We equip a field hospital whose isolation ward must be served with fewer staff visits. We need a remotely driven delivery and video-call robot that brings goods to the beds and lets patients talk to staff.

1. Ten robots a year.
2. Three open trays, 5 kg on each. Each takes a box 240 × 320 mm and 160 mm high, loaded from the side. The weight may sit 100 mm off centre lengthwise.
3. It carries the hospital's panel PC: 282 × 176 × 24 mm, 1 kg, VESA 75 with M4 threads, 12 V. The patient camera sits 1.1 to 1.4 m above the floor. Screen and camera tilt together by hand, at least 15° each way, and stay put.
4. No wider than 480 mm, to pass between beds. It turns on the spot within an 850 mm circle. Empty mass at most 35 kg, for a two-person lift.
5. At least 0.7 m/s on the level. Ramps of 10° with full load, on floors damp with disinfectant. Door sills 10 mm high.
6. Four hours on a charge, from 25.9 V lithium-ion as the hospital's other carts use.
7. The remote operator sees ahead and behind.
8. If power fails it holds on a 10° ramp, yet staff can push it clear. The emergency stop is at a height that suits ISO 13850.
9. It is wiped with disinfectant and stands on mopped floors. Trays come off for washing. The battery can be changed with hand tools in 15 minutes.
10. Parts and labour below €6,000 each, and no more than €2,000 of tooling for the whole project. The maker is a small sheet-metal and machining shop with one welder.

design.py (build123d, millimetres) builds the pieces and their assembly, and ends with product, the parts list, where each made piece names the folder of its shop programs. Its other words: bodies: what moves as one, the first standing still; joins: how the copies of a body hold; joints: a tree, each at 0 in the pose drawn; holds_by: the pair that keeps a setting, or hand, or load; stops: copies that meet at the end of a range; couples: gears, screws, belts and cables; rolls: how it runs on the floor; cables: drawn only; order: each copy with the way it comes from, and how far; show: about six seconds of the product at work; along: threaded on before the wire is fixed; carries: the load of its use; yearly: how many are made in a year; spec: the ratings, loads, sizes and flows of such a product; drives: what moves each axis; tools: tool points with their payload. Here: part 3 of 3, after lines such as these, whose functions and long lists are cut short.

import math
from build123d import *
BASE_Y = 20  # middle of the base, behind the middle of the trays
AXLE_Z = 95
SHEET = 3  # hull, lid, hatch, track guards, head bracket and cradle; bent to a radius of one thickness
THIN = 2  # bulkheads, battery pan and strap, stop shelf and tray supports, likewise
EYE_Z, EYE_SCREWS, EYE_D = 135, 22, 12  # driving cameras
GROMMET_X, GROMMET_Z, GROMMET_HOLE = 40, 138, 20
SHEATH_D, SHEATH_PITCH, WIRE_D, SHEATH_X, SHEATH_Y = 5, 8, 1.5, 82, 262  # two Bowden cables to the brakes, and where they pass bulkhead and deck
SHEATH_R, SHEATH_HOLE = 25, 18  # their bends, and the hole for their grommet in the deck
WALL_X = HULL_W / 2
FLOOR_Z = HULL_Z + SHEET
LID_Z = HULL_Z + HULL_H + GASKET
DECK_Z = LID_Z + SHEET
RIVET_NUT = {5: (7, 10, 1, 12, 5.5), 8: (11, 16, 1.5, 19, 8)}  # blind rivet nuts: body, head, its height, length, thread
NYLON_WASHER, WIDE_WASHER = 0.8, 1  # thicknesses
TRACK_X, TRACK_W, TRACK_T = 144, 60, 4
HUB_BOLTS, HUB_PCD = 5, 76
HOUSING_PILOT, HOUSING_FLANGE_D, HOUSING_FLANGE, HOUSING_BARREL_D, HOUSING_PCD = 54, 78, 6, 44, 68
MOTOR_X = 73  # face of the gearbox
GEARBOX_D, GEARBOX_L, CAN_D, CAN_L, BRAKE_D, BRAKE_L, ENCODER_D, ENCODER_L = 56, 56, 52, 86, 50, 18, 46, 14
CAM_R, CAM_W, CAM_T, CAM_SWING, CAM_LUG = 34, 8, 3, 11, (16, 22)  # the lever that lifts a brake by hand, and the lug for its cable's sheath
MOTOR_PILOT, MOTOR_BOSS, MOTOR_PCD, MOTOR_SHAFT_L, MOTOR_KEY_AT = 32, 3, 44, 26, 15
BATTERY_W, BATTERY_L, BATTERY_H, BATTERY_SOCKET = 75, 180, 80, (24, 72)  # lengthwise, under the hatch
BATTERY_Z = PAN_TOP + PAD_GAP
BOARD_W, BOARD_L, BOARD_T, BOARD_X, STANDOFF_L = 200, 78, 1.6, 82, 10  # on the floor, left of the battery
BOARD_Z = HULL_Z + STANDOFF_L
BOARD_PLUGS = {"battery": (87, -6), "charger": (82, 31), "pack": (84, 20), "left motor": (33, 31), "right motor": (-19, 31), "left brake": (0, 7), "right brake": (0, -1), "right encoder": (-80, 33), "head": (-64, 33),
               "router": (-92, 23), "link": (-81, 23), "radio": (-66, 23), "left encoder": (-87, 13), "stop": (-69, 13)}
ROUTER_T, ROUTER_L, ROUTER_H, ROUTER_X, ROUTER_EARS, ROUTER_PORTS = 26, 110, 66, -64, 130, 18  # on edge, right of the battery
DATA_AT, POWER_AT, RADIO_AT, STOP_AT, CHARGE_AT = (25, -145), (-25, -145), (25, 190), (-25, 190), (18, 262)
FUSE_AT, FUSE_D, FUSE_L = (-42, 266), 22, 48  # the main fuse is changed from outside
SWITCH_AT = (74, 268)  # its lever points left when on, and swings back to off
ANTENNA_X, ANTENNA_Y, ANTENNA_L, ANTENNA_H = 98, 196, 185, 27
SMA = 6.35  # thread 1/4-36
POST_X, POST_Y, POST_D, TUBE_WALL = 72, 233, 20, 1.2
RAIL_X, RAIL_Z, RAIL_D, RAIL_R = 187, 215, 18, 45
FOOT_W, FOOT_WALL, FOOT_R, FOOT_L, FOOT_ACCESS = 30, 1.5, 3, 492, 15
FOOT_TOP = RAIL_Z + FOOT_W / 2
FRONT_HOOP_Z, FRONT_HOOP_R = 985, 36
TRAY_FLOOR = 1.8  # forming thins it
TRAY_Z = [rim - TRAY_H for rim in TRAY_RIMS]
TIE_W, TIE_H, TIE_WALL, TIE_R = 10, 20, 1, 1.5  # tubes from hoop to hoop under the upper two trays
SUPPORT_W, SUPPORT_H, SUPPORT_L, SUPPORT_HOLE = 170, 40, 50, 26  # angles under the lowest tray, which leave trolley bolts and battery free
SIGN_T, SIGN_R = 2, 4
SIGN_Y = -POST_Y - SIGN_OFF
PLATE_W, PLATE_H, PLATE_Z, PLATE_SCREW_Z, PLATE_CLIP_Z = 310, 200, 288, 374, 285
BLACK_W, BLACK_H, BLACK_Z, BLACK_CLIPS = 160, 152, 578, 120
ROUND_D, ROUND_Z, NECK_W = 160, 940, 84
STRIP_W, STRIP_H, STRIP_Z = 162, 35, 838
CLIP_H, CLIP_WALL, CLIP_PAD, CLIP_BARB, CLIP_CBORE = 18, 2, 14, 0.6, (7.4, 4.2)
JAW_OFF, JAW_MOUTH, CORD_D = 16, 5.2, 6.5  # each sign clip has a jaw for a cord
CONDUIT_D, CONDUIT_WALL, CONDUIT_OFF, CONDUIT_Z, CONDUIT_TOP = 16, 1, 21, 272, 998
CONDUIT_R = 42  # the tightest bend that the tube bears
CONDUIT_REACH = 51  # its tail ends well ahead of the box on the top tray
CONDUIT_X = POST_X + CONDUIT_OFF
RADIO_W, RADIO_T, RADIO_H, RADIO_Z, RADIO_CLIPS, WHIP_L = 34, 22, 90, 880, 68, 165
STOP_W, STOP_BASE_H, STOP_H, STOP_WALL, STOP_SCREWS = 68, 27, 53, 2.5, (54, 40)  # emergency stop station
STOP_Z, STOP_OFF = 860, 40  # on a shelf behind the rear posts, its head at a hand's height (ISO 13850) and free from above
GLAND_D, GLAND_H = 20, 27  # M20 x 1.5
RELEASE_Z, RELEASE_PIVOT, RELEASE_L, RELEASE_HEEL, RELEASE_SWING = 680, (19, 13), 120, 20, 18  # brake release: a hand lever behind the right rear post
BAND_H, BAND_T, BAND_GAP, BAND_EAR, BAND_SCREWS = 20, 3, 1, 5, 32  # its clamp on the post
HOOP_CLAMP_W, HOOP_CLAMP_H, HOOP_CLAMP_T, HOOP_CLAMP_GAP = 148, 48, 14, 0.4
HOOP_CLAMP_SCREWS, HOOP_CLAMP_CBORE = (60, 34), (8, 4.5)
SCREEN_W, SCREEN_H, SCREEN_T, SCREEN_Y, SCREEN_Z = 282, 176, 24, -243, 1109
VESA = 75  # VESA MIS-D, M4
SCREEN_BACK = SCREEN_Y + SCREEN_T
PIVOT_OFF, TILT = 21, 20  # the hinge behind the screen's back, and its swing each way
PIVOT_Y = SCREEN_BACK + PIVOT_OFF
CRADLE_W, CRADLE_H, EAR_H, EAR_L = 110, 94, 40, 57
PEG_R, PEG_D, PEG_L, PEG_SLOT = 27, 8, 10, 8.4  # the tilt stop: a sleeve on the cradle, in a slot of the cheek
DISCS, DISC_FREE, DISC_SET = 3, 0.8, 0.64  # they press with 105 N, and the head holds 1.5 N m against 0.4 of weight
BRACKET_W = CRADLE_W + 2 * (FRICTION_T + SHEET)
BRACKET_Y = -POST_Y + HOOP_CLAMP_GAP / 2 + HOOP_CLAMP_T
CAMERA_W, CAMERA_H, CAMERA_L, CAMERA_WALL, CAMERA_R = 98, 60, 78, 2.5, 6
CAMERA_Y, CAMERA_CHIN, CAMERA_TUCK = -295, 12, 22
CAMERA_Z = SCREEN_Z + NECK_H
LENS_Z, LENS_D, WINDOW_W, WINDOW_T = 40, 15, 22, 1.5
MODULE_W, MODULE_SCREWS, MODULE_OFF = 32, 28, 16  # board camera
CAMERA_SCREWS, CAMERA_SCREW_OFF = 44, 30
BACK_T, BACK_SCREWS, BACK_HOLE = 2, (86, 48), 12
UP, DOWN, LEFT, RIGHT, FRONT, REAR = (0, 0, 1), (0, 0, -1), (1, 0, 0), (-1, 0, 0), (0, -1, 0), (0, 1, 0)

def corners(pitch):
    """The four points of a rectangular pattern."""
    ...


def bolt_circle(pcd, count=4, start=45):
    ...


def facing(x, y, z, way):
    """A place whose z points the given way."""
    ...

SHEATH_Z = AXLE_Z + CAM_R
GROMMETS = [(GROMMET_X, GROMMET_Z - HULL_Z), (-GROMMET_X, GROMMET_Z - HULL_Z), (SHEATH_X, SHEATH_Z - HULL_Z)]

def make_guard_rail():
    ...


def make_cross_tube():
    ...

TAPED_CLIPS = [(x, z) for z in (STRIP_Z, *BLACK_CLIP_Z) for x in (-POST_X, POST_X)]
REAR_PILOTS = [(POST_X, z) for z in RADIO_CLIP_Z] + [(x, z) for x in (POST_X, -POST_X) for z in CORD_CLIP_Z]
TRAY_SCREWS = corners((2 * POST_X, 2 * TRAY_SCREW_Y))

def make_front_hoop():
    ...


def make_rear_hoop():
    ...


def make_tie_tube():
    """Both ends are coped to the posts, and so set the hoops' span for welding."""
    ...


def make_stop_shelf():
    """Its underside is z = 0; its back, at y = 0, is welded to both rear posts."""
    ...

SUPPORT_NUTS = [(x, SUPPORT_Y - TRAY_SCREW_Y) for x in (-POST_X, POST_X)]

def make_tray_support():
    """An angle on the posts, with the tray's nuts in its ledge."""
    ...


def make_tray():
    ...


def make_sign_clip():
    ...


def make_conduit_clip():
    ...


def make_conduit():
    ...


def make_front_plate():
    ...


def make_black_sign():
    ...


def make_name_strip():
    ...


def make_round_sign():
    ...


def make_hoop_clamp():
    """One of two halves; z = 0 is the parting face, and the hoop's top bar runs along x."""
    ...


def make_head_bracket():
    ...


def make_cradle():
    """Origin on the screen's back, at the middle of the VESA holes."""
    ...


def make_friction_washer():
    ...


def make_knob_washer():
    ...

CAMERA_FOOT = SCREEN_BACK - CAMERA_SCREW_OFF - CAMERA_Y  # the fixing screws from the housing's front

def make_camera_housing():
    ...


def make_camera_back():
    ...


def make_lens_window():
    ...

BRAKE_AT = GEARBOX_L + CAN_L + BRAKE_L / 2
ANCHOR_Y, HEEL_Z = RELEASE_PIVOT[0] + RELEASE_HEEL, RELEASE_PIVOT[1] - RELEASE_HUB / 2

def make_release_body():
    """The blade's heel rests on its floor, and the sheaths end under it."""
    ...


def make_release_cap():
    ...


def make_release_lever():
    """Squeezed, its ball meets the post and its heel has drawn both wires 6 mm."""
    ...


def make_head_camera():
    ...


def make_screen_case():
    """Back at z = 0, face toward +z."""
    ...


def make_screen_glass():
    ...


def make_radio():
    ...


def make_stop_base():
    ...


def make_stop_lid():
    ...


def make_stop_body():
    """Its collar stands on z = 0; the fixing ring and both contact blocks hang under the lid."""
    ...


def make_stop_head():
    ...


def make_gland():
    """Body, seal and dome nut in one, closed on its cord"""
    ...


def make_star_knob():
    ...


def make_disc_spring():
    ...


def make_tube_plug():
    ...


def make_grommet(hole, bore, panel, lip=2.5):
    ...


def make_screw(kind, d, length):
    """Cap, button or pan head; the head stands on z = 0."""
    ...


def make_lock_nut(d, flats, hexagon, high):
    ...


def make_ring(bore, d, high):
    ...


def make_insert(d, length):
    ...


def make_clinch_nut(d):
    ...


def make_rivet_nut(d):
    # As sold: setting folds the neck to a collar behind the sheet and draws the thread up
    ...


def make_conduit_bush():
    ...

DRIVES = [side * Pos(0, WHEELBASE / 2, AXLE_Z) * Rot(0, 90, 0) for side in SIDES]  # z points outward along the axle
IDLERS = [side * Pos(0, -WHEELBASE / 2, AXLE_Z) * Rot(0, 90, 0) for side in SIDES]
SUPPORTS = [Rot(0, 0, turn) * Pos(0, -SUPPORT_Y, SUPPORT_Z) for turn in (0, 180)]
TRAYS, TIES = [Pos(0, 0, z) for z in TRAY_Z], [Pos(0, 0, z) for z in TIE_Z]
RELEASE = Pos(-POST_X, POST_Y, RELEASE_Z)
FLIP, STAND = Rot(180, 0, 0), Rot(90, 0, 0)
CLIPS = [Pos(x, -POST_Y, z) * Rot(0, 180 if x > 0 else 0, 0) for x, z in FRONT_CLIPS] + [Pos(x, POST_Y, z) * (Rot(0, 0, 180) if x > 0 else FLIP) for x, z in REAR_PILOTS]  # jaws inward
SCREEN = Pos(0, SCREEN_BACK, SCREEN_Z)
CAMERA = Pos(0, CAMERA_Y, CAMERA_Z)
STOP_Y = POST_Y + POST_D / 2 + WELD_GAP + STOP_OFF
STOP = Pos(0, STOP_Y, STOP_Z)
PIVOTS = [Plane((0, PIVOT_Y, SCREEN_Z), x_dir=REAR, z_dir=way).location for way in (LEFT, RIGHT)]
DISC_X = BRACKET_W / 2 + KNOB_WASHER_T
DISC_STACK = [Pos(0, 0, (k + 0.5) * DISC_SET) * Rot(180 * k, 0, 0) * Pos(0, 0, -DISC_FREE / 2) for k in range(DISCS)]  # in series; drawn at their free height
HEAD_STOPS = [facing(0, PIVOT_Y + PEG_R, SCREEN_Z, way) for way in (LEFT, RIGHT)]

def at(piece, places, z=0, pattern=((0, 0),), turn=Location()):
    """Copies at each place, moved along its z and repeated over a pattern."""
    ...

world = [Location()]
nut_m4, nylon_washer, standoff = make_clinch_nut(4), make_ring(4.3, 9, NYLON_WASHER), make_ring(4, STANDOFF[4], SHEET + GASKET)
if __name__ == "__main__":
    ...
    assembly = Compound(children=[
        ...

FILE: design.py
        *at(make_tube_plug(), [Plane((0, 0, RAIL_Z), x_dir=LEFT, z_dir=way).location for way in (FRONT, REAR)], FOOT_L / 2, [(POST_X, 0), (-POST_X, 0)]),  # Tube plug
        *at(make_guard_rail(), [Rot(0, 0, 0), Rot(0, 0, 180)], RAIL_Z, [(POST_X + FOOT_W / 2, 0)]),  # Guard rail
        *at(make_cross_tube(), world, RAIL_Z, [(0, -POST_Y), (0, POST_Y)]),  # Cross tube
        Pos(0, -POST_Y, FOOT_TOP) * make_front_hoop(),  # Front hoop-1
        Pos(0, POST_Y, FOOT_TOP) * make_rear_hoop(),  # Rear hoop-1
        *at(make_tie_tube(), TIES, 0, [(POST_X, 0), (-POST_X, 0)]),  # Tie tube
        STOP * Pos(0, -STOP_OFF, -THIN) * make_stop_shelf(),  # Stop shelf-1
        *at(nut_m4, [STOP], -THIN, corners(STOP_SCREWS), FLIP),  # Shelf nut
        STOP * make_stop_base(),  # Stop button base-1
        *at(make_screw("button", 4, 8), [STOP], STOP_WALL, corners(STOP_SCREWS)),  # Shelf screw
        STOP * make_stop_lid(),  # Stop button lid-1
        STOP * Pos(0, 0, STOP_H) * make_stop_body(),  # Stop button body-1
        STOP * Pos(0, 0, STOP_H) * make_stop_head(),  # Stop button head-1
        STOP * Plane((-STOP_W / 2, 0, STOP_BASE_H / 2), x_dir=REAR, z_dir=RIGHT).location * make_gland(),  # Cable gland-1
        RELEASE * make_release_body(),  # Release lever body-1
        RELEASE * make_release_lever(),  # Release lever-1
        RELEASE * make_release_cap(),  # Release lever cap-1
        *at(make_screw("cap", 4, 12), [RELEASE * STAND], BAND_GAP / 2 + BAND_EAR, [(side * BAND_SCREWS / 2, 0) for side in (-1, 1)]),  # Release lever screw
        *at(make_tray_support(), SUPPORTS),  # Tray support
        *at(nut_m4, SUPPORTS, 0, SUPPORT_NUTS, FLIP),  # Ledge nut
        *at(make_rivet_nut(5), [place * STAND for place in SUPPORTS], RIVET_NUT[5][2], [(-POST_X, SUPPORT_HOLE), (POST_X, SUPPORT_HOLE)], FLIP),  # Support nut
        *at(make_screw("button", 5, 16), [place * STAND for place in SUPPORTS], -THIN, [(-POST_X, SUPPORT_HOLE), (POST_X, SUPPORT_HOLE)], FLIP),  # Support screw
        *at(make_tray(), TRAYS),  # Tray
        *at(make_ring(4.3, 12, WIDE_WASHER), TRAYS, TRAY_FLOOR, TRAY_SCREWS),  # Tray washer
        *at(make_screw("button", 4, 8), TRAYS[:1], TRAY_FLOOR + WIDE_WASHER, TRAY_SCREWS),  # Ledge screw
        *at(make_screw("button", 4, 30), TRAYS[1:], TRAY_FLOOR + WIDE_WASHER, TRAY_SCREWS),  # Tie screw
        *at(make_lock_nut(4, 7, 3.2, 5), TIES, -TIE_H / 2, TRAY_SCREWS, FLIP),  # Tie nut
        *at(make_sign_clip(), CLIPS),  # Sign clip
        *at(make_conduit_clip(), [Pos(POST_X, -POST_Y, z) for z in (PLATE_CLIP_Z, STRIP_Z)]),  # Conduit clip
        *at(make_screw("pan", 3.5, 9.5), [facing(x, SIGN_Y, z, FRONT) for x, z in TAPED_CLIPS] + [facing(x, -SIGN_Y, z, REAR) for x, z in REAR_PILOTS], -CLIP_CBORE[1]),  # Clip screw
        Pos(CONDUIT_X, -POST_Y, CONDUIT_Z) * make_conduit(),  # Conduit-1
        *at(make_conduit_bush(), [facing(CONDUIT_X, -POST_Y, CONDUIT_Z, DOWN), facing(CONDUIT_X, CONDUIT_REACH - POST_Y, CONDUIT_TOP, REAR)]),  # Conduit bush
        Pos(0, SIGN_Y, PLATE_Z) * STAND * make_front_plate(),  # Front plate-1
        Pos(0, SIGN_Y, BLACK_Z) * STAND * make_black_sign(),  # Black sign-1
        Pos(0, SIGN_Y, STRIP_Z) * STAND * make_name_strip(),  # Name strip-1
        Pos(0, SIGN_Y, ROUND_Z) * STAND * make_round_sign(),  # Round sign-1
        *at(make_screw("pan", 3.5, 16), [STAND], SIGN_T - SIGN_Y, [(-POST_X, PLATE_SCREW_Z), (POST_X, PLATE_SCREW_Z)]),  # Plate screw
        *at(make_screw("pan", 3.5, 16), [STAND], SIGN_T - SIGN_Y, [(-POST_X, ROUND_Z), (POST_X, ROUND_Z)]),  # Sign screw
        Pos(POST_X, -SIGN_Y, RADIO_Z) * make_radio(),  # Control radio-1
        *at(make_hoop_clamp(), [Pos(0, -POST_Y, FRONT_HOOP_Z) * Rot(0, 0, turn) * STAND for turn in (180, 0)], -HOOP_CLAMP_GAP / 2),  # Hoop clamp
        *at(make_screw("cap", 4, 30), [Pos(0, -POST_Y, FRONT_HOOP_Z) * STAND], HOOP_CLAMP_GAP / 2 + HOOP_CLAMP_T - HOOP_CLAMP_CBORE[1], corners(HOOP_CLAMP_SCREWS)),  # Clamp screw
        Pos(0, BRACKET_Y, FRONT_HOOP_Z) * make_head_bracket(),  # Head bracket-1
        *at(nut_m4, [Pos(0, BRACKET_Y, FRONT_HOOP_Z) * STAND], -SHEET, corners(HOOP_CLAMP_SCREWS), FLIP),  # Bracket nut
        SCREEN * make_cradle(),  # Cradle-1
        *at(make_clinch_nut(6), PIVOTS, CRADLE_W / 2 - SHEET, turn=FLIP),  # Pivot nut
        *at(make_friction_washer(), PIVOTS, CRADLE_W / 2),  # Friction washer
        *at(make_knob_washer(), PIVOTS, BRACKET_W / 2),  # Knob washer
        *at(make_disc_spring(), [pivot * Pos(0, 0, DISC_X) * place for pivot in PIVOTS for place in DISC_STACK]),  # Disc spring
        *at(make_star_knob(), PIVOTS, DISC_X + DISCS * DISC_SET),  # Star knob
        *at(nut_m4, HEAD_STOPS, CRADLE_W / 2 - SHEET, turn=FLIP),  # Tilt stop nut
        *at(make_ring(4.2, PEG_D, PEG_L), HEAD_STOPS, CRADLE_W / 2),  # Tilt stop sleeve
        *at(make_screw("button", 4, 16), HEAD_STOPS, CRADLE_W / 2 + PEG_L),  # Tilt stop screw
        SCREEN * STAND * make_screen_case(),  # Screen case-1
        SCREEN * STAND * make_screen_glass(),  # Screen glass-1
        *at(make_screw("button", 4, 10), [SCREEN * STAND], -SHEET, corners((VESA, VESA)), FLIP),  # Screen screw
        CAMERA * make_camera_housing(),  # Camera housing-1
        *at(make_insert(4, 6), [CAMERA * FLIP], 0, [(side * CAMERA_SCREWS / 2, -CAMERA_FOOT) for side in (-1, 1)]),  # Camera insert
        *at(make_screw("button", 4, 8), [CAMERA], -SHEET, [(side * CAMERA_SCREWS / 2, CAMERA_FOOT) for side in (-1, 1)], FLIP),  # Camera screw
        CAMERA * Pos(0, MODULE_OFF, LENS_Z) * STAND * make_head_camera(),  # Head camera-1
        *at(make_screw("pan", 2.2, 6.5), [CAMERA * Pos(0, MODULE_OFF, LENS_Z) * STAND], -1.6, corners((MODULE_SCREWS, MODULE_SCREWS)), FLIP),  # Module screw
        CAMERA * Pos(0, WINDOW_T, LENS_Z) * STAND * make_lens_window(),  # Lens window-1
        CAMERA * Pos(0, CAMERA_L + BACK_T, CAMERA_H / 2) * STAND * make_camera_back(),  # Camera back-1
        CAMERA * Pos(0, CAMERA_L, CAMERA_H / 2) * STAND * make_grommet(BACK_HOLE, 8, BACK_T),  # Camera grommet-1
        *at(make_screw("pan", 2.9, 9.5), [CAMERA * Pos(0, CAMERA_L, CAMERA_H / 2) * STAND], -BACK_T, corners(BACK_SCREWS), FLIP),  # Back screw
    ])


def made(name, material, finish, **more):
    return name, {"folder": name.lower().replace(" ", "_"), "material": material, "finish": finish, **more}


def bought(name, what, material=None, finish=None, grams=None, **more):
    known = {key: value for key, value in (("material", material), ("finish", finish), ("grams", grams)) if value}
    return name, {"bought": what, **known, **more}


def thread(male, d, pitch, z0, z1, points=((0, 0),)):
    return [{"male": male, "d": d, "pitch": pitch, "from": [x, y, z0], "to": [x, y, z1]} for x, y in points]


def copies(name, count, group=0):
    """The names of one run of copies: those of a side, an axle or a shelf."""
    return [f"{name}-{group * count + k + 1}" for k in range(count)]


def one(group, *names):
    return [f"{name}-{group + 1}" for name in names]


def put(names, way=None, travel=60):
    step = {"put": [names] if isinstance(names, str) else names}
    return {**step, "from": list(way), "travel": travel} if way else step


def lower(names, *moves):
    """A step into the open hull: the moves from the place outward, then up and out."""
    return {**put(names), "path": [[travel * v for v in way] for way, travel in (*moves, (UP, 160))]}


def group(name, steps, way=None, travel=60):
    """Steps that are done aside, and the step that brings the whole to its place."""
    return [{"group": name, "steps": steps}, put("@" + name, way, travel)]


def bearing(axle, k):
    return one(2 * axle + k, "Bearing inner ring", "Bearing outer ring")


SIDE_NAMES, OUTWARD, INWARD, ENDWARD = ("left", "right"), (LEFT, RIGHT), (RIGHT, LEFT), (FRONT, REAR)


def bearing_pair(axle, way, first):
    return [put(bearing(axle, first), way, 90), put(one(axle, "Inner spacer", "Outer spacer"), way, 90), put(bearing(axle, 1 - first), way, 90)]


def wheel_fixing(axle):
    return copies("Wheel screw", HUB_BOLTS, axle), copies("Wheel nut", HUB_BOLTS, axle)


def tensioner_steps(k):
    out, inward, end = OUTWARD[k], INWARD[k], ENDWARD[k]
    return [lower(one(k, "Slide block"), (ENDWARD[1 - k], 90), (inward, 30)), put(one(k, "Adjuster washer"), end, 80), put(one(k, "Adjusting screw"), end, 120),
            *group(f"{SIDE_NAMES[k]} axle", [put(one(k, "Idler axle")), put(one(k, "Axle plate"), inward), put(one(k, "Axle gasket"), inward)], out)]

def drive_steps(k):
    side, out, inward = SIDE_NAMES[k], OUTWARD[k], INWARD[k]
    motor_key, shaft_key = copies("Coupling key", 2, k)
    motor = [put(one(k, "Gearbox", "Motor", "Brake", "Brake lever", "Encoder", "Gearbox shaft")), put(motor_key, DOWN, 20), put(one(k, "Coupling"), out), put(one(k, "Set screw"), ENDWARD[1 - k], 20),
             put(one(k, "Motor mount"), out, 70), put(copies("Motor screw", 4, k), out, 70)]
    shaft = [put(one(k, "Drive shaft")), *bearing_pair(k, out, 0)]
    cartridge = [put(one(k, "Bearing housing")), put(one(k, "Shaft seal"), inward, 70), put(f"@{side} shaft", inward, 100), put(one(k, "Circlip"), inward), put(shaft_key, DOWN, 40),
                 put(one(k, "Seal sleeve"), out), put(one(k, "Hub key"), DOWN, 40), put(one(k, "Flange gasket"), inward)]
    heel = (DRIVES[k] * Pos(0, -HOUSING_FLANGE_D / 2, WALL_X - SHEET)).position  # the unit is longer than the hull's mouth is wide: it goes in askew and swings onto the wall
    swing = {**lower(f"@{side} motor", (inward, 30)), "turn": {"at": list(heel), "axis": list(UP), "angle": 50}}
    return [{"group": f"{side} motor", "steps": motor}, swing, {"group": f"{side} shaft", "steps": shaft},
            *group(f"{side} cartridge", cartridge, out), put(copies("Housing screw", 4, k), out, 80)]


def track_steps(k):
    side, out, inward, idler = SIDE_NAMES[k], OUTWARD[k], INWARD[k], k + 2
    bolt = lambda axle: [put(one(axle, "Wheel"), inward, 80), put(wheel_fixing(axle)[0], out), put(wheel_fixing(axle)[1], inward)]
    return [*group(f"{side} drive wheel", [put(one(k, "Drive hub")), *bolt(k)], out, 80), put(one(k, "End washer"), out), put(one(k, "End screw"), out),
            *group(f"{side} idler wheel", [put(one(k, "Idler hub")), *bearing_pair(idler, inward, 1), put(one(idler, "Circlip"), inward), *bolt(idler)], out, 80),
            put(one(k, "Axle washer"), out), put(one(k, "Axle bolt"), out, 100),
            put(one(k, "Track guide"), out, 90), put(copies("Guide washer", 4, k), out), put(copies("Guide screw", 4, k), out, 80),
            put(one(k, "Track"), out, 80),  # pushed on over both flanges with the idler drawn right in, then tensioned
            put(one(k, "Track guard"), out), put(copies("Guard screw", 2, k), out)]


def cover_steps(k):
    out, inward = ENDWARD[k], ENDWARD[1 - k]
    cover = [put(one(k, "End cover")), put(copies("Cover insert", 2, k), UP), put(one(k, "Driving camera"), inward, 80), put(copies("Driving camera screw", 4, k), out), put(one(k, "Cover gasket"), inward)]
    return [put(copies("Grommet", len(GROMMETS), k), out, 20), *group(("nose", "tail")[k], cover, out), put(copies("Cover washer", 2, k), out), put(copies("Cover screw", 2, k), out)]


def support_steps(k):
    inside = ENDWARD[1 - k]
    return [put(copies("Support nut", 2, k), inside), *group(("front support", "rear support")[k], [put(one(k, "Tray support")), put(copies("Ledge nut", 2, k), DOWN)], inside),
            put(copies("Support screw", 2, k), inside)]


def under_trays(names, rise):
    """A step with the trolley on: up, then out to the left."""
    return {**put(names), "path": [[0, 0, rise], [400, 0, 0]]}


def tray_steps(k):
    fixing = [put(copies("Tie screw", 4, k - 1), UP, 150), put(copies("Tie nut", 4, k - 1), DOWN)] if k else [put(copies("Ledge screw", 4), UP, 90)]
    return [under_trays(one(k, "Tray"), 2), put(copies("Tray washer", 4, k), UP, 90), *fixing]


def lead(d, colour, *corners, on_head=0):
    """A cable along straight runs, rounded at each corner; a fourth number is a wider radius. Its last stops may ride on the head."""
    points, radii, stops = [Vector(corner[:3]) for corner in corners], [max((3.3 * d, *corner[3:])) for corner in corners], []
    runs = [(b - a).normalized() for a, b in zip(points, points[1:])]
    for corner, radius, before, after in zip(points[1:], radii[1:], runs, runs[1:]):
        setback = max(radius * math.tan(math.radians(before.get_angle(after)) / 2), 3)
        stops += [(corner - before * setback, before), (corner + after * setback, after)]
    stops = [(points[0], runs[0]), *stops, (points[-1], runs[-1])]
    return {"d": d, "finish": f"{colour} rubber",
            "through": [["head" if k >= len(stops) - on_head else "frame", [round(v, 1) for v in point], [round(v, 3) for v in way]] for k, (point, way) in enumerate(stops)]}


def off_board(plug, z, shift=0):
    """The start of a lead: from a socket of the control board straight up to a height."""
    x, y = BOARD_X - BOARD_PLUGS[plug][1] + shift, BASE_Y + BOARD_PLUGS[plug][0]
    return (x, y, BOARD_Z + BOARD_T), (x, y, z)


def off_router(y, z):
    return (ROUTER_X, BASE_Y + y, FLOOR_Z + ROUTER_H), (ROUTER_X, BASE_Y + y, z)


def off_battery(shift):
    x, y = BATTERY_SOCKET[0], BASE_Y + BATTERY_SOCKET[1] + shift
    return (x, y, BATTERY_Z + BATTERY_H + 6), (x, y, 157)


def onto_motor(side, along, d, z, flank=0):
    """The end of a lead: from a height straight down onto a gear motor, so far behind the gearbox's face and so far toward the hull's middle."""
    x, y, _ = (DRIVES[SIDE_NAMES.index(side)] * Pos(0, -flank, MOTOR_X - along)).position
    return (x, y, z), (x, y, AXLE_Z + math.sqrt((d / 2) ** 2 - flank ** 2))


def bowden(k, *corners):
    """Sheath and wire from a brake, by the given corners, through tail and deck and up the post to the hand lever."""
    eye, lug = (tuple((DRIVES[k] * Pos(-CAM_R, y, MOTOR_X - BRAKE_AT)).position) for y in (0, sum(CAM_LUG) / 2))
    low, high, y = *(x + (0.5 - k) * SHEATH_PITCH for x in (-SHEATH_X, -POST_X)), POST_Y + ANCHOR_Y
    run = [(*corner, SHEATH_R) for corner in (*corners, (low, SHEATH_Y, SHEATH_Z), (low, SHEATH_Y, FOOT_TOP), (high, y, RELEASE_Z - 80))]
    wire = lead(WIRE_D, "grey", eye, *run, (high, y, RELEASE_Z + RELEASE_PIVOT[1]))
    wire["through"][0][0], wire["through"][-1][0] = f"{SIDE_NAMES[k]} brake lever", "release lever"
    return [lead(SHEATH_D, "black", lug, *run, (high, y, RELEASE_Z)), {**wire, "finish": "stainless steel"}]


GEAR_MOTOR = "planetary gear motor 56 mm, 24 V, 90 W, 51:1, 90 rpm, 7 N m, spring-applied brake 24 V 4 W 0.1 N m with cable release, Hall encoder"
RELEASE_UNIT = "hand lever for two Bowden cables, aluminium, with clamp for a 20 mm tube"
BALL_BEARING = "deep groove ball bearing 6002-2RS, 15 x 32 x 9, sealed on both sides"
FUSE_UNIT = "panel fuse holder 22 mm with screw cap and 10 x 38 fuse, 32 V 30 A"
SCREEN_UNIT = "panel PC 11.6 inch, 12 V 12 W, with speakers and microphone, VESA 75"
STOP_UNIT = "emergency stop button in a 68 mm box with one M20 entry, 40 mm head, twist release, 2 NC"
SWITCH_UNIT = "battery master switch 48 V 50 A, 16 mm bush"
FRAME_PAINT, BLACK_PAINT, ALU, SHEET_ALU = "#a9b3aa paint", "#151515 paint", "aluminium 6061-T6", "aluminium 5052-H32"
CUP_Z, PLUG_TOP = LID_Z - 12, LID_Z + 40
CAN_AT, ENCODER_AT, FLANK = GEARBOX_L + CAN_L - 30, GEARBOX_L + CAN_L + BRAKE_L + ENCODER_L / 2, 17
CORD_X = POST_X - JAW_OFF

product = {
    "name": "Tracked hospital delivery and video-call robot",
    "yearly": 10,
    "pieces": dict([
        made("Hull", SHEET_ALU, BLACK_PAINT),
        made("Bulkhead", SHEET_ALU, BLACK_PAINT),
        made("Deck lid", SHEET_ALU, BLACK_PAINT),
        made("Hatch", SHEET_ALU, BLACK_PAINT),
        *[made(name, "foam", "black foam") for name in ("Deck gasket", "Hatch gasket", "Cover gasket")],  # closed-cell EPDM
        made("End cover", "PA12", "#3a3836 plastic"),
        made("Track guide", "HDPE", "black plastic"),
        made("Track guard", SHEET_ALU, BLACK_PAINT),
        made("Guard pillar", ALU, "black anodised aluminium"),
        made("Motor mount", ALU, "aluminium"),
        made("Bearing housing", ALU, "black anodised aluminium"),
        *[made(name, "rubber NBR", "black rubber") for name in ("Flange gasket", "Axle gasket")],
        made("Drive shaft", "steel C45", "blackened steel"),
        made("Coupling", "steel C45", "blackened steel"),
        made("Inner spacer", "stainless steel 303", "stainless steel"),
        made("Outer spacer", ALU, "aluminium"),
        made("Seal sleeve", "stainless steel 303", "stainless steel"),
        made("Drive hub", ALU, "aluminium"),
        made("Idler hub", ALU, "aluminium"),
        *[made(name, "stainless steel 304", "stainless steel") for name in ("End washer", "Axle washer", "Knob washer")],
        made("Wheel", "acetal (POM)", "#262626 plastic"),
        made("Idler axle", "steel C45", "zinc steel"),
        made("Axle plate", ALU, "black anodised aluminium"),
        made("Slide block", ALU, "aluminium"),
        made("Battery pan", SHEET_ALU, "aluminium"),
        made("Battery strap", SHEET_ALU, "aluminium"),
        made("Battery pad", "foam", "black foam"),
        made("Control board", "FR4", "green"),
        made("Deck spacer", ALU, "black anodised aluminium"),
        *[made(name, "mild steel S235", FRAME_PAINT) for name in ("Foot rail", "Guard rail", "Cross tube", "Front hoop", "Rear hoop", "Tie tube", "Stop shelf")],
        made("Tray support", SHEET_ALU, FRAME_PAINT),
        made("Tray", "ABS", "#7f8f83 plastic"),
        made("Sign clip", "PA12", "#b9bfb9 plastic"),
        made("Conduit clip", "PA12", "#b9bfb9 plastic"),
        made("Conduit", "aluminium 6061-T4", "#ebe6e0 paint"),
        *[made(name, "PET", "white plastic") for name in ("Front plate", "Name strip", "Round sign")],
        made("Black sign", "PET", "#222224 plastic"),
        made("Hoop clamp", ALU, "black anodised aluminium"),
        made("Head bracket", SHEET_ALU, BLACK_PAINT),
        made("Cradle", SHEET_ALU, BLACK_PAINT),
        made("Friction washer", "rubber NBR", "black rubber"),
        made("Camera housing", "PA12", "#2b2b2a plastic"),
        made("Camera back", "ABS", "#2b2b2a plastic"),
        made("Lens window", "PET", "clear"),
        bought("Track", "endless rubber track, toothed belt 60 wide, pitch 20, 58 lugs, guide rib, cleated", "rubber", "#1b1b1b rubber", 760, flexible=True),
        bought("Gearbox", GEAR_MOTOR, "steel and zinc", "steel", 650, threads=thread(False, 5, 0.8, 0, -10, bolt_circle(MOTOR_PCD))),
        bought("Motor", GEAR_MOTOR, "zinc steel", "grey zinc steel", 790),
        bought("Brake", GEAR_MOTOR, "zinc steel", "blackened steel", 120),
        bought("Brake lever", GEAR_MOTOR, "zinc steel", "zinc steel", 7),
        bought("Release lever body", RELEASE_UNIT, "aluminium", "black anodised aluminium", 45,
               threads=[{"male": False, "d": 4, "pitch": 0.7, "from": [x, BAND_GAP / 2, 0], "to": [x, BAND_GAP / 2 + BAND_EAR, 0]} for x in (-BAND_SCREWS / 2, BAND_SCREWS / 2)]),
        bought("Release lever", RELEASE_UNIT, "aluminium", "black anodised aluminium", 30),
        bought("Release lever cap", RELEASE_UNIT, "aluminium", "black anodised aluminium", 10),
        bought("Encoder", GEAR_MOTOR, "pa6", "black plastic", 25),
        bought("Gearbox shaft", GEAR_MOTOR, "steel C45", "steel", 32),
        bought("Bearing inner ring", BALL_BEARING, "bearing steel", "bright steel", 10),
        bought("Bearing outer ring", BALL_BEARING, "bearing steel", "bright steel", 20),
        bought("Shaft seal", "rotary shaft seal 20 x 30 x 7, type A, nbr", "rubber", "black rubber", 5),
        bought("Circlip", "bore circlip DIN 472 32 x 1.2, groove 33.7 x 1.3", "spring steel", "blackened spring steel", 2.3),
        bought("Coupling key", "parallel key DIN6885 A 4 x 4 x 16, steel C45", "steel C45", "bright steel", 1.9),
        bought("Hub key", "parallel key DIN6885 A 5 x 5 x 16, steel C45", "steel C45", "bright steel", 2.9),
        bought("Battery", "lithium-ion battery pack 25.9 V 15 Ah with protection board, thermistor and handle", "lithium cells", "#27508f plastic", 2200),
        bought("Router", "5G and Wi-Fi router 12 V 6 W, three ports with power feed, USB port", "aluminium", "dark grey paint", 230),
        bought("Fuse holder", FUSE_UNIT, "pa6", "black plastic", 31, threads=thread(True, FUSE_D, 1.5, -13, -0.5)),
        bought("Fuse nut", FUSE_UNIT, "pa6", "black plastic", 4, threads=thread(False, FUSE_D, 1.5, -6, 0)),
        bought("Driving camera", "network board camera 12 V 1.5 W, wide lens", "aluminium", "dark grey paint", 30, threads=thread(False, 2.5, 0.45, 0, -6, corners((EYE_SCREWS, EYE_SCREWS)))),
        bought("Head camera", "USB board camera 5 V 1 W, 32 x 32", "FR4", "black plastic", 14),
        bought("Screen case", SCREEN_UNIT, "ABS", "#0e0f14 plastic", 850, threads=thread(False, 4, 0.7, 0, 8, corners((VESA, VESA)))),
        bought("Screen glass", SCREEN_UNIT, "glass", "#f2f8ff plastic", 130),
        bought("Control radio", "telemetry radio 5 V 1 W with whip antenna", "ABS", "black plastic", 85),
        bought("Antenna", "5G antenna, hinged, with SMA plug", "ABS", "white plastic", 24, threads=thread(False, SMA, 0.7, 3, 8)),
        bought("Antenna socket", "SMA bulkhead socket on a coaxial lead", "brass", "brass", 3, threads=thread(True, SMA, 0.7, 0, 11)),
        bought("Antenna nut", "SMA bulkhead nut 1/4-36", "brass", "brass", 0.4, threads=thread(False, SMA, 0.7, 0, 2)),
        *[bought(name, f"GX aviation connector, 16 mm panel socket, {pins} pins, 125 V, {amps} A", "zinc alloy, nickel plated", "nickel", 12, threads=thread(True, 16, 1, 0, 11.5))
          for name, pins, amps in (("Deck socket", 4, 5), ("Power socket", 2, 7), ("Stop socket", 5, 5), ("Charge socket", 3, 7))],
        *[bought(name, f"GX aviation plug GX16-{pins}, {pins} contacts, 7 mm cable, 200 V, {amps} A", "zinc alloy, nickel plated", "nickel", 23, threads=thread(False, 16, 1, 5.5, 11.5))
          for name, pins, amps in (("Deck plug", 4, 5), ("Power plug", 2, 7), ("Stop plug", 5, 5))],
        bought("Socket cap", "screw cap for a 16 mm aviation socket", "zinc alloy, nickel plated", "nickel", 6, threads=thread(False, 16, 1, 5.5, 11.5)),
        bought("Panel nut", "panel nut M16 x 1", "brass, nickel plated", "nickel", 1.4, threads=thread(False, 16, 1, 0, 2)),
        bought("Stop button base", STOP_UNIT, "abs", "grey plastic", 71, threads=[{"male": False, "d": GLAND_D, "pitch": 1.5, "from": [-STOP_W / 2, 0, STOP_BASE_H / 2], "to": [STOP_WALL - STOP_W / 2, 0, STOP_BASE_H / 2]}]),
        bought("Stop button lid", STOP_UNIT, "abs", "yellow plastic", 40),
        bought("Stop button body", STOP_UNIT, "pa6", "black plastic", 14),
        bought("Stop button head", STOP_UNIT, "pa6", "red plastic", 14),
        bought("Cable gland", "cable gland M20 x 1.5, cable 6 to 12 mm, nylon, IP68", "pa6", "light grey plastic", 13, threads=thread(True, GLAND_D, 1.5, 0, -8)),
        bought("Main switch", SWITCH_UNIT, "pa6", "black plastic", 45, threads=thread(True, 16, 1, 0, 12)),
        bought("Main switch knob", SWITCH_UNIT, "pa6", "#1f2850 plastic", 10),
        bought("Star knob", "star knob 32, M6x16 stud, DIN 6336", "pa6, glass-filled", "black plastic", 15.6, threads=thread(True, 6, 1, 0, -16)),
        bought("Disc spring", "disc spring DIN 2093 C, 12.5 x 6.2 x 0.35, 151 N", "spring steel 51CrV4", "blackened spring steel", 0.25, flexible=True),
        bought("Tube plug", "tube end plug or cap, plug for tube 30 x 30 x 1-2.5", "polyethylene", "black plastic", 5),
        bought("Grommet", "rubber grommet for a 20 mm hole, 20 x 15, 2 mm panel", "rubber", "black rubber", 2, flexible=True),
        bought("Sheath grommet", "rubber grommet for an 18 mm hole, two 5 mm cables, 3 mm panel", "rubber", "black rubber", 2, flexible=True),
        bought("Camera grommet", "rubber grommet for a 12 mm hole, 12 x 8, 2 mm panel", "rubber", "black rubber", 0.9, flexible=True),
        bought("Rivet nut", "blind rivet nut M8, flat head, sheet 3-5.5, steel", "zinc steel", "zinc steel", 7.3, threads=thread(False, 8, 1.25, -11, -19)),
        bought("Support nut", "blind rivet nut M5, flat head, sheet 0.5-3, steel", "zinc steel", "zinc steel", 2, threads=thread(False, 5, 0.8, -6.5, -12)),
        bought("Conduit bush", "end bush for 16 mm conduit", "pa6", "white plastic", 0.8),
        bought("Wheel nut", "nylon-insert flange nut M5, class 8, zinc plated, DIN 6926", "steel, class 8", "zinc steel", 2.3, threads=thread(False, 5, 0.8, 0, 7.1)),
        bought("Stud nut", "serrated flange nut M4, class 8, zinc plated", "steel, class 8", "zinc steel", 1.5, threads=thread(False, 4, 0.7, 0, 4.6)),
        bought("Tilt stop sleeve", "aluminium round spacer M4 x 10, plain, outside 8", "aluminium", "plain aluminium", 1),
        bought("Guide washer", "large or penny washer ISO7093 M5, 15 x 1, zinc steel", "mild steel", "blackened steel", 1.2),
        bought("Tray washer", "large or penny washer ISO7093 M4, 12 x 1, stainless steel", "stainless steel 304", "stainless steel", 0.8),
        bought("Sign screw", "TAPPING 3.5x16", finish="blackened steel"),
        bought("Guide screw", "ISO4762 M5x45", finish="blackened steel"),
        bought("Adjusting screw", "socket head cap screw M6 x 45, threaded to the head, class 8.8", "steel, class 8.8", "blackened steel", 11, threads=thread(True, 6, 1, 0, -45)),
        bought("Adjuster washer", "NYLON M6", finish="black plastic"),
        bought("Cover screw", "ISO7380 M4x12", finish="blackened steel"),
        *[bought(name, "ISO7380 M4x8", finish="blackened steel") for name in ("Lid screw", "Hatch screw")],
        *[bought(name, "NYLON M4", finish="black plastic") for name in ("Lid washer", "Hatch washer", "Cover washer")],
        *[bought(name, "CLINCH M4") for name in ("Cover nut", "Shelf nut", "Ledge nut", "Bracket nut", "Tilt stop nut")],
        *[bought(name, what) for name, what in {
            "Guide nut": "CLINCH M5", "Pivot nut": "CLINCH M6", "Floor stud": "STUD M4x12", "Camera insert": "INSERT M4x6", "Cover insert": "INSERT M4x6",
            "Standoff": "STANDOFF M3x10", "Lid standoff": "STANDOFF M4x5", "Hatch standoff": "STANDOFF M4x5", "Bulkhead standoff": "STANDOFF M4x4",
            "Plate screw": "TAPPING 3.5x16", "Clip screw": "TAPPING 3.5x9.5", "Module screw": "TAPPING 2.2x6.5", "Back screw": "TAPPING 2.9x9.5",
            "Driving camera screw": "ISO7380 M2.5x8", "Wheel screw": "ISO7380 M5x20", "End screw": "ISO7380 M6x16", "Shelf screw": "ISO7380 M4x8",
            "Ledge screw": "ISO7380 M4x8", "Tie screw": "ISO7380 M4x30", "Tie nut": "ISO10511 M4", "Release lever screw": "ISO4762 M4x12",
            "Support screw": "ISO7380 M5x16", "Pillar screw": "ISO7380 M5x16", "Guard screw": "ISO7380 M5x16", "Screen screw": "ISO7380 M4x10", "Camera screw": "ISO7380 M4x8",
            "Motor screw": "ISO4762 M5x14", "Housing screw": "ISO4762 M5x20", "Trolley bolt": "ISO4762 M8x50", "Clamp screw": "ISO4762 M4x30",
            "Tilt stop screw": "ISO7380 M4x16", "Axle bolt": "ISO4017 M8x90", "Set screw": "ISO4026 M5x6", "Board screw": "ISO7045 M3x6"}.items()],
    ]),
    "bodies": {
        "frame": ["Hull-1"],
        **{f"{side} drive": one(k, "Gearbox shaft", "Coupling", "Set screw", "Drive shaft", "Inner spacer", "Seal sleeve", "Hub key", "Drive hub", "Wheel", "End washer", "End screw")
           + copies("Coupling key", 2, k) + copies("Bearing inner ring", 2, k) + sum(wheel_fixing(k), []) for k, side in enumerate(SIDE_NAMES)},
        **{f"{side} idler": one(k, "Idler hub") + one(k + 2, "Wheel", "Outer spacer", "Circlip") + copies("Bearing outer ring", 2, k + 2) + sum(wheel_fixing(k + 2), []) for k, side in enumerate(SIDE_NAMES)},
        **{f"{side} brake lever": one(k, "Brake lever") for k, side in enumerate(SIDE_NAMES)},
        "release lever": ["Release lever-1"],
        "head": one(0, "Cradle", "Screen case", "Screen glass", "Camera housing", "Head camera", "Lens window", "Camera back", "Camera grommet")
        + [copy for name in ("Pivot nut", "Friction washer", "Knob washer", "Star knob", "Tilt stop nut", "Tilt stop sleeve", "Tilt stop screw", "Camera insert", "Camera screw") for copy in copies(name, 2)]
        + [copy for name in ("Screen screw", "Module screw", "Back screw") for copy in copies(name, 4)] + copies("Disc spring", 2 * DISCS),
    },
    "joins": [
        # TIG welds on the hull and on the trolley's frame
        *[[copy, "Hull-1", "weld"] for copy in copies("Bulkhead", 2)],
        *[[rail, copy, "weld"] for k, rail in enumerate(copies("Foot rail", 2)) for copy in one(k, "Guard rail") + copies("Cross tube", 2) + ["Front hoop-1", "Rear hoop-1"]],
        ["Stop shelf-1", "Rear hoop-1", "weld"],
        *[[copy, hoop, "weld"] for copy in copies("Tie tube", 4) for hoop in ("Front hoop-1", "Rear hoop-1")],
        # The hand lever's split clamp
        ["Release lever body-1", "Rear hoop-1", "clamp"],
        # Self-clinching nuts, studs and standoffs: the sheet flows into an undercut of the shank, which is plain here
        *[[copy, "Hull-1", "press"] for copy in copies("Lid standoff", 8) + copies("Guide nut", 8) + copies("Floor stud", 4) + copies("Standoff", 6)],
        *[[copy, f"Bulkhead-{k + 1}", "press"] for k in range(2) for copy in one(k, "Bulkhead standoff") + copies("Cover nut", 2, k)],
        *[[copy, "Deck lid-1", "press"] for copy in copies("Hatch standoff", 8)],
        *[[copy, "Stop shelf-1", "press"] for copy in copies("Shelf nut", 4)],
        *[[copy, f"Tray support-{k + 1}", "press"] for k in range(2) for copy in copies("Ledge nut", 2, k)],
        *[[copy, "Head bracket-1", "press"] for copy in copies("Bracket nut", 4)],
        *[[copy, "Cradle-1", "press"] for copy in copies("Pivot nut", 2) + copies("Tilt stop nut", 2)],
        # Rivet nuts
        *[[copy, "Deck lid-1", "crimp"] for copy in copies("Rivet nut", 4)],
        *[[copy, ("Front hoop-1", "Rear hoop-1")[k], "crimp"] for k in range(2) for copy in copies("Support nut", 2, k)],
        *[[copy, "Camera housing-1", "press"] for copy in copies("Camera insert", 2)],
        *[[copy, f"End cover-{k + 1}", "press"] for k in range(2) for copy in copies("Cover insert", 2, k)],
        # Bearings; each pair also lies between a shoulder and a circlip or an end washer
        *[[copy, f"Drive shaft-{k + 1}", "press"] for k in range(2) for copy in copies("Bearing inner ring", 2, k)],
        *[[copy, f"Idler hub-{k + 1}", "press"] for k in range(2) for copy in copies("Bearing outer ring", 2, k + 2)],
        *[[f"Circlip-{k + 1}", seat, "snap"] for k, seat in enumerate(copies("Bearing housing", 2) + copies("Idler hub", 2))],
        # Seals and plugs are sold oversize and drawn as fitted
        *[[*one(k, "Shaft seal", "Bearing housing"), "press"] for k in range(2)],
        *[[f"Tube plug-{k + 1}", f"Foot rail-{k % 2 + 1}", "press"] for k in range(4)],
        # Clips on the posts
        *[[copy, "Front hoop-1", "snap"] for copy in copies("Sign clip", 10) + copies("Conduit clip", 2)],
        *[[copy, "Rear hoop-1", "snap"] for copy in copies("Sign clip", 16)[10:]],
        # Epoxy
        *[["Conduit-1", copy, "glue"] for copy in copies("Conduit clip", 2) + copies("Conduit bush", 2)],
        ["Lens window-1", "Camera housing-1", "glue"],
        *[["Black sign-1", f"Sign clip-{k}", "glue"] for k in (7, 8, 9, 10)],
        *[[plate, copy, "glue"] for k, plate in enumerate(("Front plate-1", "Name strip-1")) for copy in one(k, "Sign clip", "Conduit clip")],
        *[["Control radio-1", copy, "glue"] for copy in copies("Sign clip", 2, 5)],
        # Self-adhesive foam and rubber; the foam has its free thickness and reaches into what squeezes it
        ["Deck gasket-1", "Deck lid-1", "glue"], ["Hatch gasket-1", "Hatch-1", "glue"],
        *[[*one(k, "Cover gasket", "End cover"), "glue"] for k in range(2)],
        *[[pad, seat, "glue"] for pad, seat in zip(copies("Battery pad", 4), ["Battery pan-1"] * 2 + ["Battery strap-1"] * 2)],
        *[[copy, "Cradle-1", "glue"] for copy in copies("Friction washer", 2)],
        # As sold; the switch's lever is splined and screwed to its spindle
        ["Screen glass-1", "Screen case-1", "glue"], ["Main switch knob-1", "Main switch-1", "press"],
    ],
    "joints": [
        *[{"name": f"{side} {kind}", "type": "hinge", "on": "frame", "moves": f"{side} {kind}", "at": list((axles[k] * Pos(0, 0, TRACK_X + TRACK_W / 2)).position), "axis": [1, 0, 0]}
          for kind, axles in (("drive", DRIVES), ("idler", IDLERS)) for k, side in enumerate(SIDE_NAMES)],
        {"name": "head tilt", "type": "hinge", "on": "frame", "moves": "head", "at": [0, PIVOT_Y, SCREEN_Z], "axis": [1, 0, 0], "range": [-TILT, TILT], "holds_by": ["Friction washer-1", "Head bracket-1"]},
        # The brakes are lifted only while the lever is held; their own springs draw it back
        {"name": "brake release", "type": "hinge", "on": "frame", "moves": "release lever", "at": list((RELEASE * Pos(0, *RELEASE_PIVOT)).position), "axis": [1, 0, 0], "range": [0, RELEASE_SWING], "holds_by": "hand"},
        *[{"name": f"{side} brake lever", "type": "hinge", "on": "frame", "moves": f"{side} brake lever", "at": list((DRIVES[k] * Pos(0, 0, MOTOR_X - BRAKE_AT)).position), "axis": list(INWARD[k]), "range": [0, CAM_SWING]}
          for k, side in enumerate(SIDE_NAMES)],
    ],
    "stops": [*[{"joint": "head tilt", "at": end, "between": ["Tilt stop sleeve-1", "Head bracket-1"]} for end in (-TILT, TILT)],
              {"joint": "brake release", "at": 0, "between": ["Release lever-1", "Release lever body-1"]}, {"joint": "brake release", "at": RELEASE_SWING, "between": ["Release lever-1", "Rear hoop-1"]}],
    "couples": [*[{"follows": f"{side} idler", "drive": f"{side} drive", "between": [f"Wheel-{k + 3}", f"Wheel-{k + 1}"], "belt": f"Track-{k + 1}"} for k, side in enumerate(SIDE_NAMES)],
                *[{"follows": f"{side} brake lever", "drive": "brake release", "ratio": CAM_SWING / RELEASE_SWING, "cable": True} for k, side in enumerate(SIDE_NAMES)]],
    # Loaded, each drive needs 2 N m to speed up on the level, 4 on a slope of 10 degrees, and 9 for the seconds of a turn on the spot
    # With the worst rated load, 100 forward on every tray, the rear lifts at a lean of 13.0 degrees, slope and slowing down together; backward the least is 19.0
    # The controller reads that lean on the board's accelerometer and keeps it under 9 degrees forward and 13 backward, with ramps of 1 m/s2 on the level and 0.5 on slopes; it never brakes by a short
    # If the lean passes these limits, as when it rears against a table's edge, it takes the drive off
    # On slopes over 1.5 degrees it runs 0.3 m/s at most, and over 6 degrees only with its nose uphill, so that the brakes cannot throw it over
    # On a stop or without power the bridges float and each brake gives 5.1 N m at the wheel: 115 N in all, 1.6 times the pull of 10 degrees with the full load
    # The hand lever lifts both brakes without power; the robot then rolls with about 25 N at the lever, 19 N m against the 36 that would tip it empty
    "drives": [{"joint": f"{side} drive", "by": one(k, "Gearbox", "Gearbox shaft"), "rated": 7, "peak": 15, "speed": 540, "brake": True} for k, side in enumerate(SIDE_NAMES)],
    "rolls": {"along": [0, -1, 0], "wheels": [["left drive", "Wheel-1"], ["right drive", "Wheel-2"], ["left idler", "Wheel-3"], ["right idler", "Wheel-4"]]},
    "tools": [{"on": f"Tray-{k + 1}", "at": [0, 0, z + TRAY_FLOOR], "payload_kg": 5} for k, z in enumerate(TRAY_Z)],
    "carries": [{"on": [copy], "newtons": 50} for copy in copies("Tray", 3)],
    # Supply rails and their loads
    # 25.9 V (21 to 29.4), 30 A: battery, 30 A fuse on the tail, main switch, battery socket of the control board; 4 mm2
    # the same behind the board's 30 A relay, which closes once the capacitors are charged: a MOSFET bridge with two gate drivers, a shunt and a 15 A fuse for each motor; 1.5 mm2
    # the motors are chopped to 24 V, 5 A rated; comparators float the bridges over 11 A either way and over 31.5 V
    # both brakes, 0.33 A, from the same rail through a 1 A fuse and a MOSFET, chopped to 24 V
    # stop button, by the stop plug on the deck: one contact drops the relay, the other floats the bridges and lets the brakes fall in; the controller reads the rail to find a welded relay
    # charging, 3 A, main switch on or off: socket, blocking diode and 5 A fuse on the board, then a lead of 4 mm2 to the battery's side of the main switch
    # the charger's plug bridges the socket's third pin to minus, and a MOSFET then cuts both converters: the relay drops, and the charge ends on the pack's own current
    # 12 V, 2 A from a converter behind a 3 A fuse and that MOSFET: screen (1 A, by the power plug on the deck), router (0.5 A), both driving cameras through the router (0.25 A), relay coil, gate drivers
    # 5 V, 1 A from a converter behind the same fuse: controller, accelerometer, both encoders, control radio (by the radio plug on the deck)
    # drive commands come from the router's USB port by a serial lead, or from the control radio; after 0.5 s without any the controller stops
    # network from the router to the screen by the data plug and the conduit; USB from the screen to the head camera; two antenna leads
    # the hull's aluminium skin sheds the 37 W that arise in it
    # Two Bowden cables join the hand lever to the brakes; they unhook at the lever when the trolley comes off
    # Each lead ends in a keyed plug or a ring terminal; only those on the deck are drawn
    # The leads cross the hull ahead of the battery and behind it, and leave its way out free
    "cables": [
        lead(4.5, "red", *off_battery(6), (10, 140, 157), (-42, 160, 150), (-42, 200, 141), (FUSE_AT[0], FUSE_AT[1] - FUSE_D / 2 + 2, 141)),
        lead(4.5, "red", (FUSE_AT[0] + FUSE_D / 2 - 2, FUSE_AT[1], 126), (20, FUSE_AT[1], 126), (45, SWITCH_AT[1] - 4, 141), (SWITCH_AT[0] - 11, SWITCH_AT[1] - 4, 141)),
        lead(4.5, "red", *off_board("battery", 141, 3.6), (43, 175, 141), (43, SWITCH_AT[1] + 4, 141), (SWITCH_AT[0] - 11, SWITCH_AT[1] + 4, 141)),
        lead(4.5, "red", *off_board("pack", 112), (43.5, 186, 134.5), (43.5, 242, 134.5), (SWITCH_AT[0] - 7, SWITCH_AT[1] - 9, 138)),
        lead(4.5, "black", *off_board("battery", 157, -3.6), *off_battery(-6)[::-1]),
        lead(5, "red", *off_board("right motor", 146), (51, -95, 146), *onto_motor("right", CAN_AT, CAN_D, 146)),
        lead(5, "red", *off_board("left motor", 146), (51, 138, 146), *onto_motor("left", CAN_AT, CAN_D, 146)),
        lead(3, "black", *off_board("right brake", 138), *onto_motor("right", BRAKE_AT, BRAKE_D, 138, FLANK)),
        lead(3, "black", *off_board("left brake", 131), (69, 134, 131), *onto_motor("left", BRAKE_AT, BRAKE_D, 135, FLANK)),
        lead(3, "grey", *off_board("right encoder", 131), *onto_motor("right", ENCODER_AT, ENCODER_D, 131)),
        lead(3, "grey", *off_board("left encoder", 127), (73, 130, 127), (-70, 134, 131), *onto_motor("left", ENCODER_AT, ENCODER_D, 131, FLANK)),
        lead(4, "yellow", *off_board("stop", 136), (65, 142, 136), (*STOP_AT, 136), (*STOP_AT, CUP_Z)),
        lead(4, "white", *off_board("charger", 136), (37.5, 195, 135), (37.5, 238, 135), (*CHARGE_AT, 135), (*CHARGE_AT, CUP_Z)),
        lead(3, "black", *off_board("router", 152), (45, -108, 152), (ROUTER_X, -108, 152), *off_router(-48, 152)[::-1]),
        lead(3.5, "black", *off_board("link", 156), (50, -113, 156), (ROUTER_X, -113, 156), *off_router(-34, 156)[::-1]),
        lead(4, "black", *off_board("head", 139), (45, -105, 139), (*POWER_AT, 139), (*POWER_AT, CUP_Z)),
        lead(3, "grey", *off_board("radio", 141), (59, 140, 141), (*RADIO_AT, 141), (*RADIO_AT, CUP_Z)),
        lead(4, "blue", *off_router(-ROUTER_PORTS, 134), (ROUTER_X, -110, 134), (*DATA_AT, 134), (*DATA_AT, CUP_Z)),
        lead(3.5, "blue", *off_router(0, 143), (-GROMMET_X - 6, -140, 140), (-GROMMET_X, -170, 138), (-GROMMET_X, -248, 137), (-15, -248, EYE_Z)),
        lead(3.5, "blue", *off_router(ROUTER_PORTS, 139), (-50, 150, 139), (-37, 205, 135), (-37, 243, 135), (-24, 262, 135), (-30, 288, 135), (-15, 288, EYE_Z)),
        lead(2.5, "black", *off_router(34, 152), (ROUTER_X, 148, 152), (ANTENNA_X, 160, 148), (ANTENNA_X, ANTENNA_Y, 144), (ANTENNA_X, ANTENNA_Y, DECK_Z - 11)),
        lead(2.5, "black", *off_router(48, 144), (-ANTENNA_X, ANTENNA_Y, 144), (-ANTENNA_X, ANTENNA_Y, DECK_Z - 11)),
        lead(6, "white", (*DATA_AT, PLUG_TOP), (*DATA_AT, 245), (CONDUIT_X, -185, 245), (CONDUIT_X, -POST_Y, 245), (CONDUIT_X, -POST_Y, CONDUIT_TOP, CONDUIT_R),
             (CONDUIT_X, -151, CONDUIT_TOP), (CONDUIT_X, -151, 1075, 40), (CONDUIT_X, SCREEN_BACK, 1075), on_head=2),
        lead(CORD_D, "black", (*POWER_AT, PLUG_TOP), (*POWER_AT, 248), (-CORD_X, -POST_Y, 248), (-CORD_X, -POST_Y, 670), (5, -236, 740), (25, -236, 800), (25, -238, 957), (25, -160, 957), (25, -160, 1052, 40),
             (25, SCREEN_BACK, 1052), on_head=2),
        lead(4, "black", (0, CAMERA_Y + MODULE_OFF + 1.6, CAMERA_Z + LENS_Z), (0, -260, CAMERA_Z + LENS_Z), (0, -235, CAMERA_Z + CAMERA_H / 2), (0, -190, CAMERA_Z + CAMERA_H / 2),
             (-55, -190, 1175), (-55, SCREEN_BACK, 1175), on_head=10),
        lead(CORD_D, "black", (*RADIO_AT, PLUG_TOP), (*RADIO_AT, 248), (CORD_X, POST_Y, 248), (CORD_X, POST_Y, 740), (62, 258, 800), (62, 258, RADIO_Z - RADIO_H / 2)),
        lead(CORD_D, "black", (*STOP_AT, PLUG_TOP), (*STOP_AT, 248), (-CORD_X, POST_Y, 248), (-CORD_X, POST_Y, 610), (-20, 250, 680), (-20, 262, 828), (-90, STOP_Y, 828),
             (-90, STOP_Y, STOP_Z + STOP_BASE_H / 2), (-15, STOP_Y, STOP_Z + STOP_BASE_H / 2)),
        *bowden(0), *bowden(1, (BRAKE_AT - MOTOR_X, -178, SHEATH_Z), (-102, -178, 132), (-102, 150, 132), (-SHEATH_X - SHEATH_PITCH / 2, 205, SHEATH_Z)),
    ],
    # Machine screws carry a patch that locks and seals them, and the driving cameras and the deck's fittings are bedded in sealant; both are left out
    # Hull and trolley frame are coated after their welds and before anything is pressed in
    "order": [
        put("Hull-1"), put("Bulkhead-1", FRONT), put("Bulkhead-2", REAR), put(copies("Floor stud", 4), DOWN, 20), put(copies("Standoff", 6), DOWN, 20),
        *[step for k in range(2) for step in (lower(copies("Lid standoff", 4, k), (DOWN, 10), (OUTWARD[k], 30)), lower(copies("Guide nut", 4, k), (INWARD[k], 40)),
                                              lower(one(k, "Bulkhead standoff"), (DOWN, 10), (ENDWARD[1 - k], 30)), lower(copies("Cover nut", 2, k), (ENDWARD[1 - k], 30)),
                                              put(copies("Guard pillar", 2, k), OUTWARD[k]), lower(copies("Pillar screw", 2, k), (INWARD[k], 50)))],
        *cover_steps(0), *cover_steps(1), *drive_steps(0), *drive_steps(1), *tensioner_steps(0), *tensioner_steps(1), *track_steps(0), *track_steps(1),
        lower("Control board-1", (UP, 20), (RIGHT, 40)), put(copies("Board screw", 6), UP, 150), put("Router-1", UP, 150), put(copies("Stud nut", 2, 1), UP, 150),
        *group("pan", [put("Battery pan-1"), put(copies("Battery pad", 2), UP)], UP, 150),
        *group("deck", [put("Deck lid-1"), put(copies("Rivet nut", 4), UP), put(copies("Hatch standoff", 8), DOWN), put("Deck gasket-1", DOWN),
                        put(copies("Deck socket", 2) + one(0, "Power socket", "Stop socket", "Charge socket", "Main switch"), DOWN), put(copies("Panel nut", 6), UP), put(["Main switch knob-1", "Socket cap-1"], UP),
                        put("Fuse holder-1", UP), put("Fuse nut-1", DOWN), put(copies("Antenna socket", 2), DOWN), put(copies("Antenna nut", 2), UP), put("Sheath grommet-1", UP, 20)], UP, 80),
        put(copies("Lid washer", 14), UP), put(copies("Lid screw", 14), UP), put(copies("Antenna", 2), UP), put(copies("Deck spacer", 4), UP),
        *group("trolley frame", [put("Foot rail-1"), put(copies("Cross tube", 2), RIGHT), put("Foot rail-2", RIGHT), put("Guard rail-1", LEFT), put("Guard rail-2", RIGHT),
                                 put("Front hoop-1", UP), put(copies("Tie tube", 4), REAR), put("Rear hoop-1", REAR), put("Stop shelf-1", REAR), put(copies("Shelf nut", 4), DOWN),
                                 put(copies("Tube plug", 2), FRONT), put(copies("Tube plug", 2, 1), REAR)], UP),
        put(copies("Trolley bolt", 4), UP, 100), *[step for k in range(2) for step in support_steps(k)],
        put(one(0, "Release lever body", "Release lever"), REAR), put("Release lever cap-1", FRONT), put(copies("Release lever screw", 2), FRONT), *tray_steps(1), *tray_steps(2),
        *group("stop station", [put("Stop button base-1"), put("Cable gland-1", RIGHT)], UP), put(copies("Shelf screw", 4), UP), put(one(0, "Stop button lid", "Stop button body", "Stop button head"), UP),
        put("Hoop clamp-1", FRONT), put("Hoop clamp-2", REAR), *group("bracket", [put("Head bracket-1"), put(copies("Bracket nut", 4), REAR, 90)], REAR), put(copies("Clamp screw", 4), FRONT),
        {"group": "camera", "steps": [put("Camera housing-1"), put(copies("Camera insert", 2), DOWN), put("Lens window-1", FRONT), put("Head camera-1", REAR, 90), put(copies("Module screw", 4), REAR, 90),
                                      put("Camera back-1", REAR), put("Camera grommet-1", REAR), put(copies("Back screw", 4), REAR)]},
        *group("head", [put("Cradle-1"), *[step for k in range(2) for step in (put(one(k, "Pivot nut", "Tilt stop nut"), INWARD[k], 20), put(one(k, "Friction washer"), OUTWARD[k]))],
                        put("@camera", UP), put(copies("Camera screw", 2), DOWN), put(["Screen case-1", "Screen glass-1"], FRONT, 100), put(copies("Screen screw", 4), REAR, 80)], FRONT, 120),
        *[put(copy, OUTWARD[k]) for k in range(2) for copy in one(k, "Tilt stop sleeve", "Tilt stop screw", "Knob washer") + copies("Disc spring", DISCS, k) + one(k, "Star knob")],
        # The data lead is drawn through the conduit on the bench, from the top, before its deck plug is soldered on
        *group("conduit", [put("Conduit-1"), put("Conduit clip-2", DOWN, STRIP_Z - CONDUIT_Z + 20), put("Conduit clip-1", DOWN),
                           put("Conduit bush-1", DOWN), put("Conduit bush-2", REAR)], FRONT, 100),
        put(copies("Sign clip", 10), FRONT), put(copies("Sign clip", 16)[10:], REAR), put(copies("Clip screw", 6), FRONT), put(copies("Clip screw", 6, 1), REAR), put("Control radio-1", REAR),
        put(copies("Deck plug", 2) + one(0, "Power plug", "Stop plug"), UP),
        put(["Front plate-1", "Black sign-1", "Name strip-1", "Round sign-1"], FRONT), put(copies("Plate screw", 2) + copies("Sign screw", 2), FRONT),
        # The rest goes in as it does in service: the battery passes between the foot rails once the lowest tray is unscrewed
        under_trays("Battery-1", 200),
        {"group": "strap", "steps": [put("Battery strap-1"), put(copies("Battery pad", 2, 1), DOWN, 100)]}, under_trays("@strap", 200), under_trays(copies("Stud nut", 2), 200),
        {"group": "hatch", "steps": [put("Hatch-1"), put("Hatch gasket-1", DOWN)]}, under_trays("@hatch", 90), put(copies("Hatch washer", 8), UP), put(copies("Hatch screw", 8), UP),
        *tray_steps(0),
    ],
    "show": [{"move": {"roll": 600}, "seconds": 2}, {"move": {"head tilt": -TILT}, "seconds": 0.8}, {"move": {"head tilt": TILT}, "seconds": 1}, {"move": {"head tilt": 0}, "seconds": 0.6},
             {"move": {"roll": 0}, "seconds": 2}, {"move": {"brake release": RELEASE_SWING}, "seconds": 0.4}, {"move": {"brake release": 0}, "seconds": 0.4}],
    "spec": {"size": [None, 445.5, 1270], "grams": 28200, "volts": 25.9, "run_hours": 4, "mates": [["Cradle-1", "VESA 75"]],
             "loads": [{"joint": f"{side} drive", "newton_metres": 15} for side in SIDE_NAMES]},
}
